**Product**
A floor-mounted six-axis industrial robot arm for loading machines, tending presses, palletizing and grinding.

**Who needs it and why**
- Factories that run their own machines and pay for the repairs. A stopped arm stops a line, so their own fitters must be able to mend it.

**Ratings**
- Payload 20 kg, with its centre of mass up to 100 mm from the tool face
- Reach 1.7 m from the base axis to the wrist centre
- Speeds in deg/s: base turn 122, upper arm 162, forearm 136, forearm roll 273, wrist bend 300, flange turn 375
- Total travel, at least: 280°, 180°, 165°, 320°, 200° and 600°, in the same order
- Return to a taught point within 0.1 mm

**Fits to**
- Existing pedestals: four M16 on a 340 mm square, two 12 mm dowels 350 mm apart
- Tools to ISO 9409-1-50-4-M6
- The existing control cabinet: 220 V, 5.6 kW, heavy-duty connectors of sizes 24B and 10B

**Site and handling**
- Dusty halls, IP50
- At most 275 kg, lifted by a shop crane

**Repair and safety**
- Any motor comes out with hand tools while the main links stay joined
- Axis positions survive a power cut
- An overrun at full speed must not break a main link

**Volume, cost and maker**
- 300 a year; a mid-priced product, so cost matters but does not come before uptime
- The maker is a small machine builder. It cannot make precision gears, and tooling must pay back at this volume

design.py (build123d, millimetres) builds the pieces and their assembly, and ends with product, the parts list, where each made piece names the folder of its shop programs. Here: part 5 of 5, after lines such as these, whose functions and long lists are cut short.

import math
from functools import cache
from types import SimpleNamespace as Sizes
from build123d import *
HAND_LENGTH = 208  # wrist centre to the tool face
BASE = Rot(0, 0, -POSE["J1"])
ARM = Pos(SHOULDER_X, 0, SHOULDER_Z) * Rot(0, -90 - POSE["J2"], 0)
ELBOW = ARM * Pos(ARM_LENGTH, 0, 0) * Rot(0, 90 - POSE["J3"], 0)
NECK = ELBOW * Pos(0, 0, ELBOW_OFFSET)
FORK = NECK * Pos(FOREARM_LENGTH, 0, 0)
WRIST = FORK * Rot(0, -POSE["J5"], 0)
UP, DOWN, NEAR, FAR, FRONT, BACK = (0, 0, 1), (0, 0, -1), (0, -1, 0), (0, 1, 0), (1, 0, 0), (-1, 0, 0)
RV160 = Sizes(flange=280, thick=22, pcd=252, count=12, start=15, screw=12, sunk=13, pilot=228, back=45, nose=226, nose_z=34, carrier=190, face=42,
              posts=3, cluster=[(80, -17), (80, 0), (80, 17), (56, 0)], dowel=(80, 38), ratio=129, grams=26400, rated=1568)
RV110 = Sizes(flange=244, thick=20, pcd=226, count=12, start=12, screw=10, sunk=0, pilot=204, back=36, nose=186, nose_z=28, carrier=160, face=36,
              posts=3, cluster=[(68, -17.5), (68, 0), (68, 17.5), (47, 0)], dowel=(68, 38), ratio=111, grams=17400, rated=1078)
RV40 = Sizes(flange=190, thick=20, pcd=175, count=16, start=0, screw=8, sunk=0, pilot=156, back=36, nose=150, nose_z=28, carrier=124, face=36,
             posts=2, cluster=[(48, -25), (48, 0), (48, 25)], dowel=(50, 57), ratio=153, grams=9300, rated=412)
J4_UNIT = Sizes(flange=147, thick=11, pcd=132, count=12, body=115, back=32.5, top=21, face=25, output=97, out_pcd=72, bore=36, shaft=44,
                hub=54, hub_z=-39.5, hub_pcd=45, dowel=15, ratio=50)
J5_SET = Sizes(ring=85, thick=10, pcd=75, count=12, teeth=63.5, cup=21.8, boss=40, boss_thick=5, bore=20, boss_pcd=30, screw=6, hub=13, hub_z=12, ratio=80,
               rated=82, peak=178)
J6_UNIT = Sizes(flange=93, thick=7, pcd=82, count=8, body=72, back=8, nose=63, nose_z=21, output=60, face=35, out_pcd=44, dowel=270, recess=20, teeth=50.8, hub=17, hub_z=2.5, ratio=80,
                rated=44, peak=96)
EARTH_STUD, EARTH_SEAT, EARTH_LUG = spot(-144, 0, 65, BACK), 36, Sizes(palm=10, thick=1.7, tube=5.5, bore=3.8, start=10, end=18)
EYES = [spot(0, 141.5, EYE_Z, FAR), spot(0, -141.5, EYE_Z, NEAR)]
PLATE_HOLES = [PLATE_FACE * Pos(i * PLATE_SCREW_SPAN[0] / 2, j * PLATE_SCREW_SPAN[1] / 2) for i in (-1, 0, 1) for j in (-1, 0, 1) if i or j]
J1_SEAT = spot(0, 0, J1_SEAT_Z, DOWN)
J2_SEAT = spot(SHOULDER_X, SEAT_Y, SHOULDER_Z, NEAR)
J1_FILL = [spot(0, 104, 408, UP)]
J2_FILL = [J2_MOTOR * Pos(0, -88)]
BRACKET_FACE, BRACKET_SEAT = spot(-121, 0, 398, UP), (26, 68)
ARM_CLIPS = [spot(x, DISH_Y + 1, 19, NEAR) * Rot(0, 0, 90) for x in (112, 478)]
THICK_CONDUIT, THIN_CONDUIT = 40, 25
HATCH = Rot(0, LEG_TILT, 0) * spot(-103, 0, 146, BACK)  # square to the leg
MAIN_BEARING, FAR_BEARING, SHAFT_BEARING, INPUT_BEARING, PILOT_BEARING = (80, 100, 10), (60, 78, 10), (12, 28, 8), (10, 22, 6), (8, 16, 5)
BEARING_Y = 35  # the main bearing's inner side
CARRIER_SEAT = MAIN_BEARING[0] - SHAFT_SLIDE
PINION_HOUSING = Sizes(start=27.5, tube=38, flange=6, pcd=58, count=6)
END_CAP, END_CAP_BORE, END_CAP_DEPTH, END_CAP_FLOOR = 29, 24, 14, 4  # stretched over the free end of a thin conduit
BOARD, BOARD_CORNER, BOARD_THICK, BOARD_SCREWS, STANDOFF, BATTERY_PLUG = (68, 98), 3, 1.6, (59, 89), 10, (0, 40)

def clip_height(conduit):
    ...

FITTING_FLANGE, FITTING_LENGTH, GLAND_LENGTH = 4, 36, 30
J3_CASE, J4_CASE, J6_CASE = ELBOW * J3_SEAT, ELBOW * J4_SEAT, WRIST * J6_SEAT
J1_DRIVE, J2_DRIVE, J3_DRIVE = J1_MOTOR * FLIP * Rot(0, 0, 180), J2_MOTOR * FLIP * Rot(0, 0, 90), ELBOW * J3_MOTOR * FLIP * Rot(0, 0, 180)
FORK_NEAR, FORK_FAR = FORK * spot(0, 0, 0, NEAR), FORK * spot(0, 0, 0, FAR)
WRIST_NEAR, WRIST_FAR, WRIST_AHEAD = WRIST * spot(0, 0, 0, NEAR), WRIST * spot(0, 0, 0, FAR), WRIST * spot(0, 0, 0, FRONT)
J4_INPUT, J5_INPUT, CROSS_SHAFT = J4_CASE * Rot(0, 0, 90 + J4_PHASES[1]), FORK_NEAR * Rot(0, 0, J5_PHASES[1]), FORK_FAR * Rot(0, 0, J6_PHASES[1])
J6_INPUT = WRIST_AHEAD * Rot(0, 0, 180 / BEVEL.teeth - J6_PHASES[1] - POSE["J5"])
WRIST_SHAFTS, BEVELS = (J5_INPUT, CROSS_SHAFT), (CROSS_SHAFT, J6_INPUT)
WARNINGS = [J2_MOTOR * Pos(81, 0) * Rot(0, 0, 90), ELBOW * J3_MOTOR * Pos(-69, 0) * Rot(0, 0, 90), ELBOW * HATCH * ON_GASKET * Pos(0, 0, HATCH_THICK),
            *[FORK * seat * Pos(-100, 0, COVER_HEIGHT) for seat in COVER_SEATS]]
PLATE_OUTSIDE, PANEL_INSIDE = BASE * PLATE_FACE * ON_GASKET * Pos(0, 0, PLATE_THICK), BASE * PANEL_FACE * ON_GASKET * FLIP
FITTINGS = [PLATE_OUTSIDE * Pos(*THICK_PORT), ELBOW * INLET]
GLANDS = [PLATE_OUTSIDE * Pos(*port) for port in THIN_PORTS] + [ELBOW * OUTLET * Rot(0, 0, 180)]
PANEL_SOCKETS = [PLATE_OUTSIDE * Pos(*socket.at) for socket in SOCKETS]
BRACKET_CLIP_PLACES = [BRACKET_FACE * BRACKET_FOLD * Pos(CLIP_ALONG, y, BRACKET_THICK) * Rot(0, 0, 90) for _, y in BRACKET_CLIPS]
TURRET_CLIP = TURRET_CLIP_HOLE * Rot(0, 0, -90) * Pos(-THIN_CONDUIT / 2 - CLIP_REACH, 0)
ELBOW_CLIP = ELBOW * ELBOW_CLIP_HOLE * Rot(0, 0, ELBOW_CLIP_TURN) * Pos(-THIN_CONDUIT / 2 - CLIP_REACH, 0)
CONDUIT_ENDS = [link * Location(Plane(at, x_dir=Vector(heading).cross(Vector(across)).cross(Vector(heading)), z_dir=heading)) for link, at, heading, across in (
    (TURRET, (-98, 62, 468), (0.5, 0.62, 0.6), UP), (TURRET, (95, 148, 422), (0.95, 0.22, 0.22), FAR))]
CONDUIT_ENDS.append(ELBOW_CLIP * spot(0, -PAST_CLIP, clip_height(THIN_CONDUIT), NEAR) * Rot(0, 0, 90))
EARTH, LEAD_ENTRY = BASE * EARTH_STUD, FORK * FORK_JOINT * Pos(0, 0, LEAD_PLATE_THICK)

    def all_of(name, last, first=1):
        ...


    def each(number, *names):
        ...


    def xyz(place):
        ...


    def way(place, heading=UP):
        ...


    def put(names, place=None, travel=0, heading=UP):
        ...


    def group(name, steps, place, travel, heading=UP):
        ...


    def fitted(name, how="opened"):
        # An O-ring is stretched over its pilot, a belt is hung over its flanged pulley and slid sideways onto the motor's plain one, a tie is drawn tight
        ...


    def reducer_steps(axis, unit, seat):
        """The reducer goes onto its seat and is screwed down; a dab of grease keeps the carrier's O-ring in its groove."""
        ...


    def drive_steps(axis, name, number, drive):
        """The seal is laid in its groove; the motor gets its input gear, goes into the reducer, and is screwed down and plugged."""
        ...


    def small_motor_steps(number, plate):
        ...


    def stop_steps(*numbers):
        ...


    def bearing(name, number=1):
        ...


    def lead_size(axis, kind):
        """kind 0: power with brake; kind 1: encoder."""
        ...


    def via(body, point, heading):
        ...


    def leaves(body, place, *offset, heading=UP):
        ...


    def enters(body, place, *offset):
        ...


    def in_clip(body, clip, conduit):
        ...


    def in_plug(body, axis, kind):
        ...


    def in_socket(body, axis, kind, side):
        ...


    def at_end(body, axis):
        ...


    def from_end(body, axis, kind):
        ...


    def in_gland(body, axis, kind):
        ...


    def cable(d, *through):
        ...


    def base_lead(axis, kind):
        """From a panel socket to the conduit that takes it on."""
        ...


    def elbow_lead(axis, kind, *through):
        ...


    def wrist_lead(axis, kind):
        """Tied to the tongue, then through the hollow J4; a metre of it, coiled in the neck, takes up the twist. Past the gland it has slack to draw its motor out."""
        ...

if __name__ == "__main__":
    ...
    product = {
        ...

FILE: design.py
        # Load limits: 20 kg with its centre up to 100 from the tool face, less whatever rides on the forearm's pad. With that load the controller starts and stops J1, J2 and J3
        # on S-shaped ramps within RAMP, in a protective stop too; J1 takes 0.4 s to full speed. The J4 unit's bearing then carries 415 N m of its 580 in a swing of J1, and 555
        # with all three axes at once; the upper arm's root bends with 38 MPa of the 60 that it endures. The duty keeps the mean torque of J3 under its rating
        "tools": [{"on": "Tool flange-1", "at": xyz(WRIST * Pos(HAND_LENGTH, 0, 0)), "payload_kg": 20}],
        # Rails, all from the cabinet, which holds the six servo drives, each behind its breaker, and the two-channel stop circuit that cuts them and drops the brakes:
        #   motor power, 220 V three-phase from each axis's drive, with earth: J1, J2 9.5 A (29 A peak, 1.5 mm2); J3 6 A (18 A, 1.5 mm2); J4 to J6 2.8 A (8.4 A, 0.75 mm2)
        #   brakes, 24 V 4 A from the cabinet's supply, one relay output each: J1, J2 0.9 A; J3 0.6 A; J4 to J6 0.3 A; two cores of each power lead
        #   thermal protectors, 24 V 10 mA from each drive's over-temperature input, which stops the arm; two more cores of each power lead
        #   encoders, 5 V 0.15 A each from their drive's encoder input, with RS-485 data, in each encoder lead
        #   encoder back-up, 3.6 V 0.3 mA from the two cells on the battery board, behind diodes and a fuse, through the signal socket, two cores of each encoder lead
        #   earth, from the power socket to its own stud in the base, and by a core of each power lead to the motor and the casting that carries it; the upper arm holds only sheathed leads in their conduit
        # The conduits are drawn solid, without the leads inside them, simplified; the loops behind the base give J1 its range
        # The wrist's four leads part at in-line plugs between the inlet and the ties, where they lie still, so that the J4 belt comes off over their ends; they are drawn unbroken
        # The power socket has a 40 A module for each of J1 to J3, and 12-pole modules for the nine phases of J4 to J6, the twelve brake cores and the twelve protector cores;
        # the signal socket takes the encoders' 36 cores. The leads of J1 and J2 run in the two thin conduits, those of J3 to J6 in the thick one.
        "cables": [
            *[base_lead(axis, kind) for axis in range(1, 7) for kind in (0, 1)],
            cable(4, leaves("base", PANEL_INSIDE, *BATTERY_PLUG, STANDOFF + BOARD_THICK + 7), via("base", (-170, 60, 128), DOWN), via("base", (-170, 36, 104), NEAR), via("base", (-184, 14, 122), (-0.7, -0.2, 0.7)),
                  leaves("base", PANEL_SOCKETS[1], 10, 10, -14)),
            cable(4.5, enters("base", PANEL_SOCKETS[0], 50, 0, -14), via("base", (-185, 62, 70), (1, 0.2, -0.1)), leaves("base", EARTH, EARTH_LUG.end, 0, EARTH_LUG.tube / 2, heading=BACK)),
            cable(THICK_CONDUIT, leaves("base", FITTINGS[0], 0, 0, FITTING_LENGTH), via("base", (-480, 60, 195), (-1, -0.1, 0)), via("base", (-610, -85, 150), (0.05, -0.9, -0.4)),
                  via("turret", (-333, 236, 88), (0.05, -0.87, 0.48)),
                  via("turret", (-314, 60, 232), (0.35, -0.65, 0.67)), in_clip("turret", BRACKET_CLIP_PLACES[0], THICK_CONDUIT), via("turret", (-72, -102, 432), (0.8, -0.58, -0.14)),
                  via("turret", (85, -205, 400), (0.93, -0.36, 0.02)), via("upper arm", (8, -186, 60), (0.6, 0.42, -0.68)), in_clip("upper arm", ARM * ARM_CLIPS[0], THICK_CONDUIT),
                  via("upper arm", (300, -138, 23), FRONT), in_clip("upper arm", ARM * ARM_CLIPS[1], THICK_CONDUIT), via("elbow", (-36, -172, -10), (-0.35, -0.38, 0.86)),
                  via("elbow", (-10, -224, 142), (0.68, 0, 0.73)), enters("elbow", FITTINGS[1], 0, 0, FITTING_LENGTH)),
            cable(THIN_CONDUIT, leaves("base", GLANDS[0], 0, 0, GLAND_LENGTH), via("base", (-400, -50, 195), (-1, 0.05, 0)), via("base", (-500, -125, 160), (0.1, -0.85, -0.5)),
                  via("base", (-370, -195, 135), (0.95, -0.2, 0.2)), via("turret", (-292, 110, 230), (0.25, -0.66, 0.7)), in_clip("turret", BRACKET_CLIP_PLACES[1], THIN_CONDUIT), at_end("turret", 1)),
            cable(THIN_CONDUIT, leaves("base", GLANDS[1], 0, 0, GLAND_LENGTH), via("base", (-440, -5, 200), (-1, 0, 0.05)), via("base", (-550, -100, 185), (0.05, -0.95, -0.3)),
                  via("base", (-410, -205, 165), (0.95, -0.2, 0.05)), via("turret", (-300, 175, 225), (0.15, -0.72, 0.68)), in_clip("turret", BRACKET_CLIP_PLACES[2], THIN_CONDUIT),
                  via("turret", (-70, 112, 436), (0.84, 0.53, -0.1)), leaves("turret", TURRET_CLIP, 0, 0, clip_height(THIN_CONDUIT), heading=FAR), at_end("turret", 2)),
            *[cable(lead_size(axis, kind), from_end("turret", axis, kind), in_plug("turret", axis, kind)) for axis in (1, 2) for kind in (0, 1)],
            *[elbow_lead(3, kind, via("elbow", (76 - 9 * kind, -41, 159), (0, 0.1, -1)), via("elbow", (73 - 8 * kind, -10, 121), FAR), in_gland("elbow", 3, kind)) for kind in (0, 1)],
            cable(THIN_CONDUIT, leaves("elbow", GLANDS[2], 0, 0, GLAND_LENGTH), via("elbow", (101, 177, 48), (0.52, 0, -0.85)), via("elbow", (140, 150, -84), (0.12, -0.31, -0.94)),
                  via("elbow", (82, 122, -176), (-0.9, -0.33, -0.3)), in_clip("elbow", ELBOW_CLIP, THIN_CONDUIT), at_end("elbow", 3)),
            *[cable(lead_size(3, kind), from_end("elbow", 3, kind), via("elbow", *bend), in_plug("elbow", 3, kind))
              for kind, bend in enumerate((((-87, 108, -104), (0.11, 0.67, 0.72)), ((-89, 129, -103), (0.25, 0.85, 0.46))))],
            *[elbow_lead(4, kind, via("elbow", (60 - 28 * kind, -39, 163 - 3 * kind), (-0.3 - 0.7 * kind, 0.1, -0.9)), in_socket("elbow", 4, kind, 1)) for kind in (0, 1)],
            *[wrist_lead(axis, kind) for axis in (5, 6) for kind in (0, 1)],
        ],
        "order": [
            # The base with its fittings
            put("Base-1"), put("Eyebolt-1", BASE * EYES[0], 35), put("Eyebolt-2", BASE * EYES[1], 35), put("Grease plug-1", BASE, 15, DOWN),
            put("Rating plate-1", BASE, 10, FRONT), put(all_of("Rating plate screw", 2), BASE, 10, FRONT), *stop_steps(1),
            put("Earth lug-1", EARTH, 110), put("Earth screw-1", EARTH, 110),
            put("Plate gasket-1", PLATE_OUTSIDE, 10), put("Panel gasket-1", PANEL_INSIDE, 10, DOWN),
            *group("connectors", [put("Connector plate-1"), put(each(1, "Power socket", "Signal socket"), PLATE_OUTSIDE, 25), put(all_of("Socket screw", 8), PLATE_OUTSIDE, 35), put("Conduit fitting-1", PLATE_OUTSIDE, 10),
                                  put(all_of("Fitting screw", 4), PLATE_OUTSIDE, 40), put(all_of("Conduit gland", 2), PLATE_OUTSIDE, 20), put(all_of("Gland nut", 2), PLATE_OUTSIDE, 15, DOWN)], PLATE_OUTSIDE, 25),
            put(all_of("Connector plate screw", len(PLATE_HOLES)), PLATE_OUTSIDE, 20),
            *group("batteries", [put("Battery panel-1"), put(all_of("Standoff", 4), PANEL_INSIDE, 10), put(all_of("Standoff screw", 4), PANEL_INSIDE, 10, DOWN), put("Battery board-1", PANEL_INSIDE, 10),
                                 put(all_of("Board screw", 4), PANEL_INSIDE, 10)], PANEL_INSIDE, 45, DOWN),
            put(all_of("Battery panel screw", 4), PANEL_INSIDE, 15, DOWN),
            # The turret gets the J1 reducer from below, and is then screwed on from inside the base
            *group("turret", [put("Turret-1"), *reducer_steps("J1", RV160, J1_SEAT), put("Grease plug-2", J1_FILL[0], 20), put("Grease plug-3", J2_FILL[0], 40)], BASE, 30),
            put(all_of("J1 carrier screw", 12), BASE, 45, DOWN), *drive_steps("J1", "Large motor", 1, J1_DRIVE),
            *reducer_steps("J2", RV110, J2_SEAT), *drive_steps("J2", "Large motor", 2, J2_DRIVE), put("Warning plate-1", WARNINGS[0], 40),
            put("Conduit bracket-1", BRACKET_FACE, 20), put(all_of("Bracket screw", 2), BRACKET_FACE, 15), put(["Large clip-1", *all_of("Small clip", 2)], BRACKET_CLIP_PLACES[0], 10),
            put(all_of("Clip bolt", 3), BRACKET_CLIP_PLACES[0], 50), put(all_of("Clip nut", 3), BRACKET_CLIP_PLACES[0], 12, DOWN),
            put("Small clip-3", TURRET_CLIP, 20), put("Clip screw-3", TURRET_CLIP, 40), *[put(f"Conduit end-{k}", CONDUIT_ENDS[k - 1], END_CAP_DEPTH) for k in (1, 2)],
            # The upper arm
            *group("upper arm", [put("Upper arm-1"), *stop_steps(2, 3, 4), put(all_of("Grease plug", 5, 4), ARM, 15, NEAR)], ARM, 70, NEAR),
            put(all_of("J2 washer plate", RV110.posts), ARM, 60, NEAR), put(all_of("J2 carrier screw", 12), ARM, 60, NEAR),
            # The elbow with the drives of J3 and J4
            *group("elbow", [
                put("Elbow housing-1"), *reducer_steps("J3", RV40, J3_CASE), put("Grease plug-6", ELBOW, 40, FAR), *drive_steps("J3", "J3 motor", 1, J3_DRIVE), put("Warning plate-2", WARNINGS[1], 40),
                put("Conduit gland-3", ELBOW, 20, FAR), put("Conduit fitting-2", ELBOW, 10, NEAR), put(all_of("Fitting screw", 8, 5), ELBOW, 40, NEAR),
                *group("J4 reducer", [put(each(1, "J4 reducer case", "J4 reducer output", "J4 reducer input")), put("J4 pulley-1", ELBOW, 10, BACK), put(all_of("J4 pulley screw", 6), ELBOW, 20, BACK)], ELBOW, 80, FRONT),
                put(all_of("J4 case screw", J4_UNIT.count), ELBOW, 30, FRONT), put("Output dowel-1", ELBOW, 10, FRONT), fitted("J4 belt-1", "wound"),
                *group("J4 motor", small_motor_steps(1, "J4 motor plate-1"), ELBOW, 200, BACK), put(all_of("J4 plate washer", 4), ELBOW, 160, BACK), put(all_of("J4 plate screw", 4), ELBOW, 160, BACK),
                fitted("Cable tie-1", "tied"), fitted("Cable tie-2", "tied"), put("Small clip-4", ELBOW_CLIP, 20), put("Clip screw-4", ELBOW_CLIP, 40), put("Conduit end-3", CONDUIT_ENDS[2], END_CAP_DEPTH),
                put("Hatch gasket-1", ELBOW * HATCH, 10), put("Elbow hatch-1", ELBOW * HATCH, 10), put(all_of("Hatch screw", 6), ELBOW * HATCH, 15), put("Warning plate-3", WARNINGS[2], 10)], ARM, 40, FAR),
            put(all_of("J3 washer plate", RV40.posts), ARM, 60, NEAR), put(all_of("J3 carrier screw", 6), ARM, 60, NEAR), put(all_of("Large clip", 3, 2), ARM, 20, NEAR), put(all_of("Clip screw", 2), ARM, 50, NEAR),
            # The neck, screwed on from inside
            *group("neck", [put("Neck-1"), put("Cable sleeve-1", NECK, 20, BACK)], NECK, 100, FRONT), put("J4 washer plate-1", NECK, 370, FRONT),
            put(all_of("J4 output screw", J4_UNIT.count), NECK, 370, FRONT),
            # The fork with the wrist
            *group("fork", [
                put("Fork-1"), put(all_of("Dowel", 2), FORK, 12, BACK),
                *group("wrist housing", [put("Wrist housing-1"), put("Grease plug-7", WRIST, 15, DOWN), put("Grease plug-8", WRIST, 15), put(bearing("Main bearing"), WRIST_NEAR, 20),
                                         put("Output seal-1", WRIST_NEAR, 10)], WRIST, 140, FRONT),
                *group("trunnion", [
                    put("Trunnion-1"), put(bearing("Far bearing"), WRIST_FAR, 30),
                    *group("cross shaft", [put("Cross shaft-1"), put(bearing("Shaft bearing", 1), WRIST_FAR, 30, DOWN), put(bearing("Shaft bearing", 2), WRIST_FAR, 35)], WRIST_FAR, 70),
                    put("Circlip-1", WRIST_FAR, 30), put("Shaft seal-1", WRIST_FAR, 25), put("Bevel shim-1", WRIST_FAR, 20, DOWN), put("Key-3", CROSS_SHAFT, 10, FRONT), put("Bevel gear-1", WRIST_FAR, 20, DOWN),
                    put("Bevel set screw-1", CROSS_SHAFT, 10, FRONT)], WRIST_FAR, 75),
                put(all_of("Trunnion screw", 6), WRIST_FAR, 40), put("Shim-1", FORK_FAR, 30), put("Bearing retainer-1", FORK_FAR, 30), put(all_of("Retainer screw", 6), FORK_FAR, 30),
                put("Spline carrier-1", FORK_NEAR, 45), put(all_of("Spline carrier screw", 8), FORK_NEAR, 30), put("Flexspline-1", FORK_NEAR, 50),
                put("Cup clamp-1", FORK_NEAR, 55), put(all_of("Cup screw", 8), FORK_NEAR, 60), put("Pilot wave washer-1", FORK_NEAR, 45), put("Circular spline-1", FORK_NEAR, 25),
                *group("wave generator", [put("Input shaft-1"), put(bearing("Pilot bearing"), FORK_NEAR, 10, DOWN), put("Key-1", J5_INPUT, 10, FRONT), put("Wave generator-1", FORK_NEAR, 35)], FORK_NEAR, 45),
                *group("input cap", [put("Input cap-1"), put(bearing("Input bearing"), FORK_NEAR, 15), put("Input circlip-1", FORK_NEAR, 10), put("Input seal-1", FORK_NEAR, 10),
                                     put(all_of("Grease plug", 10, 9), FORK_NEAR, 15)], FORK_NEAR, 30),
                put(all_of("Spline screw", J5_SET.count), FORK_NEAR, 35), put("Seal sleeve-1", FORK_NEAR, 20),
                *[step for k, shaft in enumerate(WRIST_SHAFTS, 1) for step in (
                    put(f"Key-{2 * k}", shaft, 10, FRONT), put(f"Wrist pulley-{k}", shaft, 15), put(f"Shaft end washer-{k}", shaft, 10), put(f"Shaft end screw-{k}", shaft, 15),
                    *group(f"J{4 + k} motor", small_motor_steps(k + 1, f"Wrist motor plate-{k}"), shaft, 135), put(all_of("Wrist plate washer", 4 * k, 4 * k - 3), shaft, 20),
                    put(all_of("Wrist plate screw", 4 * k, 4 * k - 3), shaft, 30), fitted(f"J{4 + k} belt-1", "wound"),
                    *group(f"cover {k}", [put(f"Side cover-{k}"), put(f"Cover gasket-{k}", shaft, 10, DOWN), put(f"Warning plate-{3 + k}", shaft, 10)], shaft, 20), put(all_of("Cover screw", 5 * k, 5 * k - 4), shaft, 20))],
                put("Gearbox adapter-1", WRIST, 12, FRONT), put(all_of("Adapter screw", 8), WRIST, 30, FRONT),
                *group("pinion", [
                    put("Pinion housing-1"), put("Pinion wave washer-1", WRIST_AHEAD, 110),
                    *group("pinion shaft", [put("Pinion shaft-1"), put(bearing("Shaft bearing", 3), WRIST_AHEAD, 30, DOWN), put(bearing("Pinion bearing"), WRIST_AHEAD, 35)], WRIST_AHEAD, 130),
                    put("Pinion spacer-1", WRIST_AHEAD, 25), put("Bevel shim-2", WRIST_AHEAD, 20, DOWN), put(all_of("Key", 6, 5), J6_INPUT, 10, FRONT), put("Bevel gear-2", WRIST_AHEAD, 20, DOWN),
                    put("Bevel set screw-2", J6_INPUT, 10, FRONT)], WRIST_AHEAD, 150),
                put("Pinion retainer-1", WRIST_AHEAD, 30), put(all_of("Pinion housing screw", PINION_HOUSING.count), WRIST_AHEAD, 35),
                put("J6 gearbox input-1", WRIST_AHEAD, 15), put("Shaft end washer-3", WRIST_AHEAD, 10),
                put("Shaft end screw-3", WRIST_AHEAD, 15),
                # The J6 unit gets its dowel on the bench, with an anvil in the open cup, under the output flange
                *group("J6 gearbox", [put(each(1, "J6 gearbox case", "J6 gearbox output")), put("Output dowel-2", WRIST_AHEAD, 10)], WRIST_AHEAD, 25),
                put(all_of("Gearbox screw", J6_UNIT.count), WRIST_AHEAD, 45), put("Tool flange-1", WRIST_AHEAD, 10), put(all_of("Tool flange screw", 8), WRIST_AHEAD, 30),
                *group("lead plate", [put("Lead plate-1"), put("Lead gland-1", LEAD_ENTRY, 15), put("Lead gland nut-1", LEAD_ENTRY, 12, DOWN)], LEAD_ENTRY, 15),
                put(all_of("Lead plate screw", 2), LEAD_ENTRY, 15)], FORK, 45, FRONT),
            *[{"put": [f"{name}-{k}" for k in pair], "path": [way(NECK, (-45, 0, 0)), way(NECK, (0, side * 260, 0))]}
              for name in ("Neck washer", "Neck screw") for pair, side in (((1, 4), 1), ((2, 3), -1))],
        ],
        "show": [
            {"move": {"J1": 35, "J2": -65, "J3": 20, "J5": -40, "J6": 120}, "seconds": 1.3},
            {"move": {"J1": 35, "J2": -105, "J3": 38, "J5": -20, "J6": 185}, "seconds": 0.9},
            {"move": {"J1": -25, "J2": -55, "J3": 30, "J4": 0, "J5": -60, "J6": 20}, "seconds": 1.1},
            {"move": {"J1": -85, "J2": -85, "J3": 35, "J4": 90, "J5": 70, "J6": -185}, "seconds": 1.4},
            {"move": {"J1": 0, "J2": 0, "J3": 0, "J4": 0, "J5": 0, "J6": 0}, "seconds": 1.6},
        ],
        "tolerances": {"Spline carrier": {"features": [{"at": [CARRIER_SEAT / 2, 0, BEARING_Y + MAIN_BEARING[2] / 2], "size": "h5", "ra": 0.4}]}},  # on the seat as drawn, that is 80 g5
        "carries": [{"on": ["Tool flange-1"], "newtons": 196}],
        "stands": False,
        "mounted": ["Base-1"],
        "spec": {"grams": 248000, "volts": 220, "watts": 5600, "ip": 50, "mates": [["Tool flange-1", "PCD 50"]]},
    }
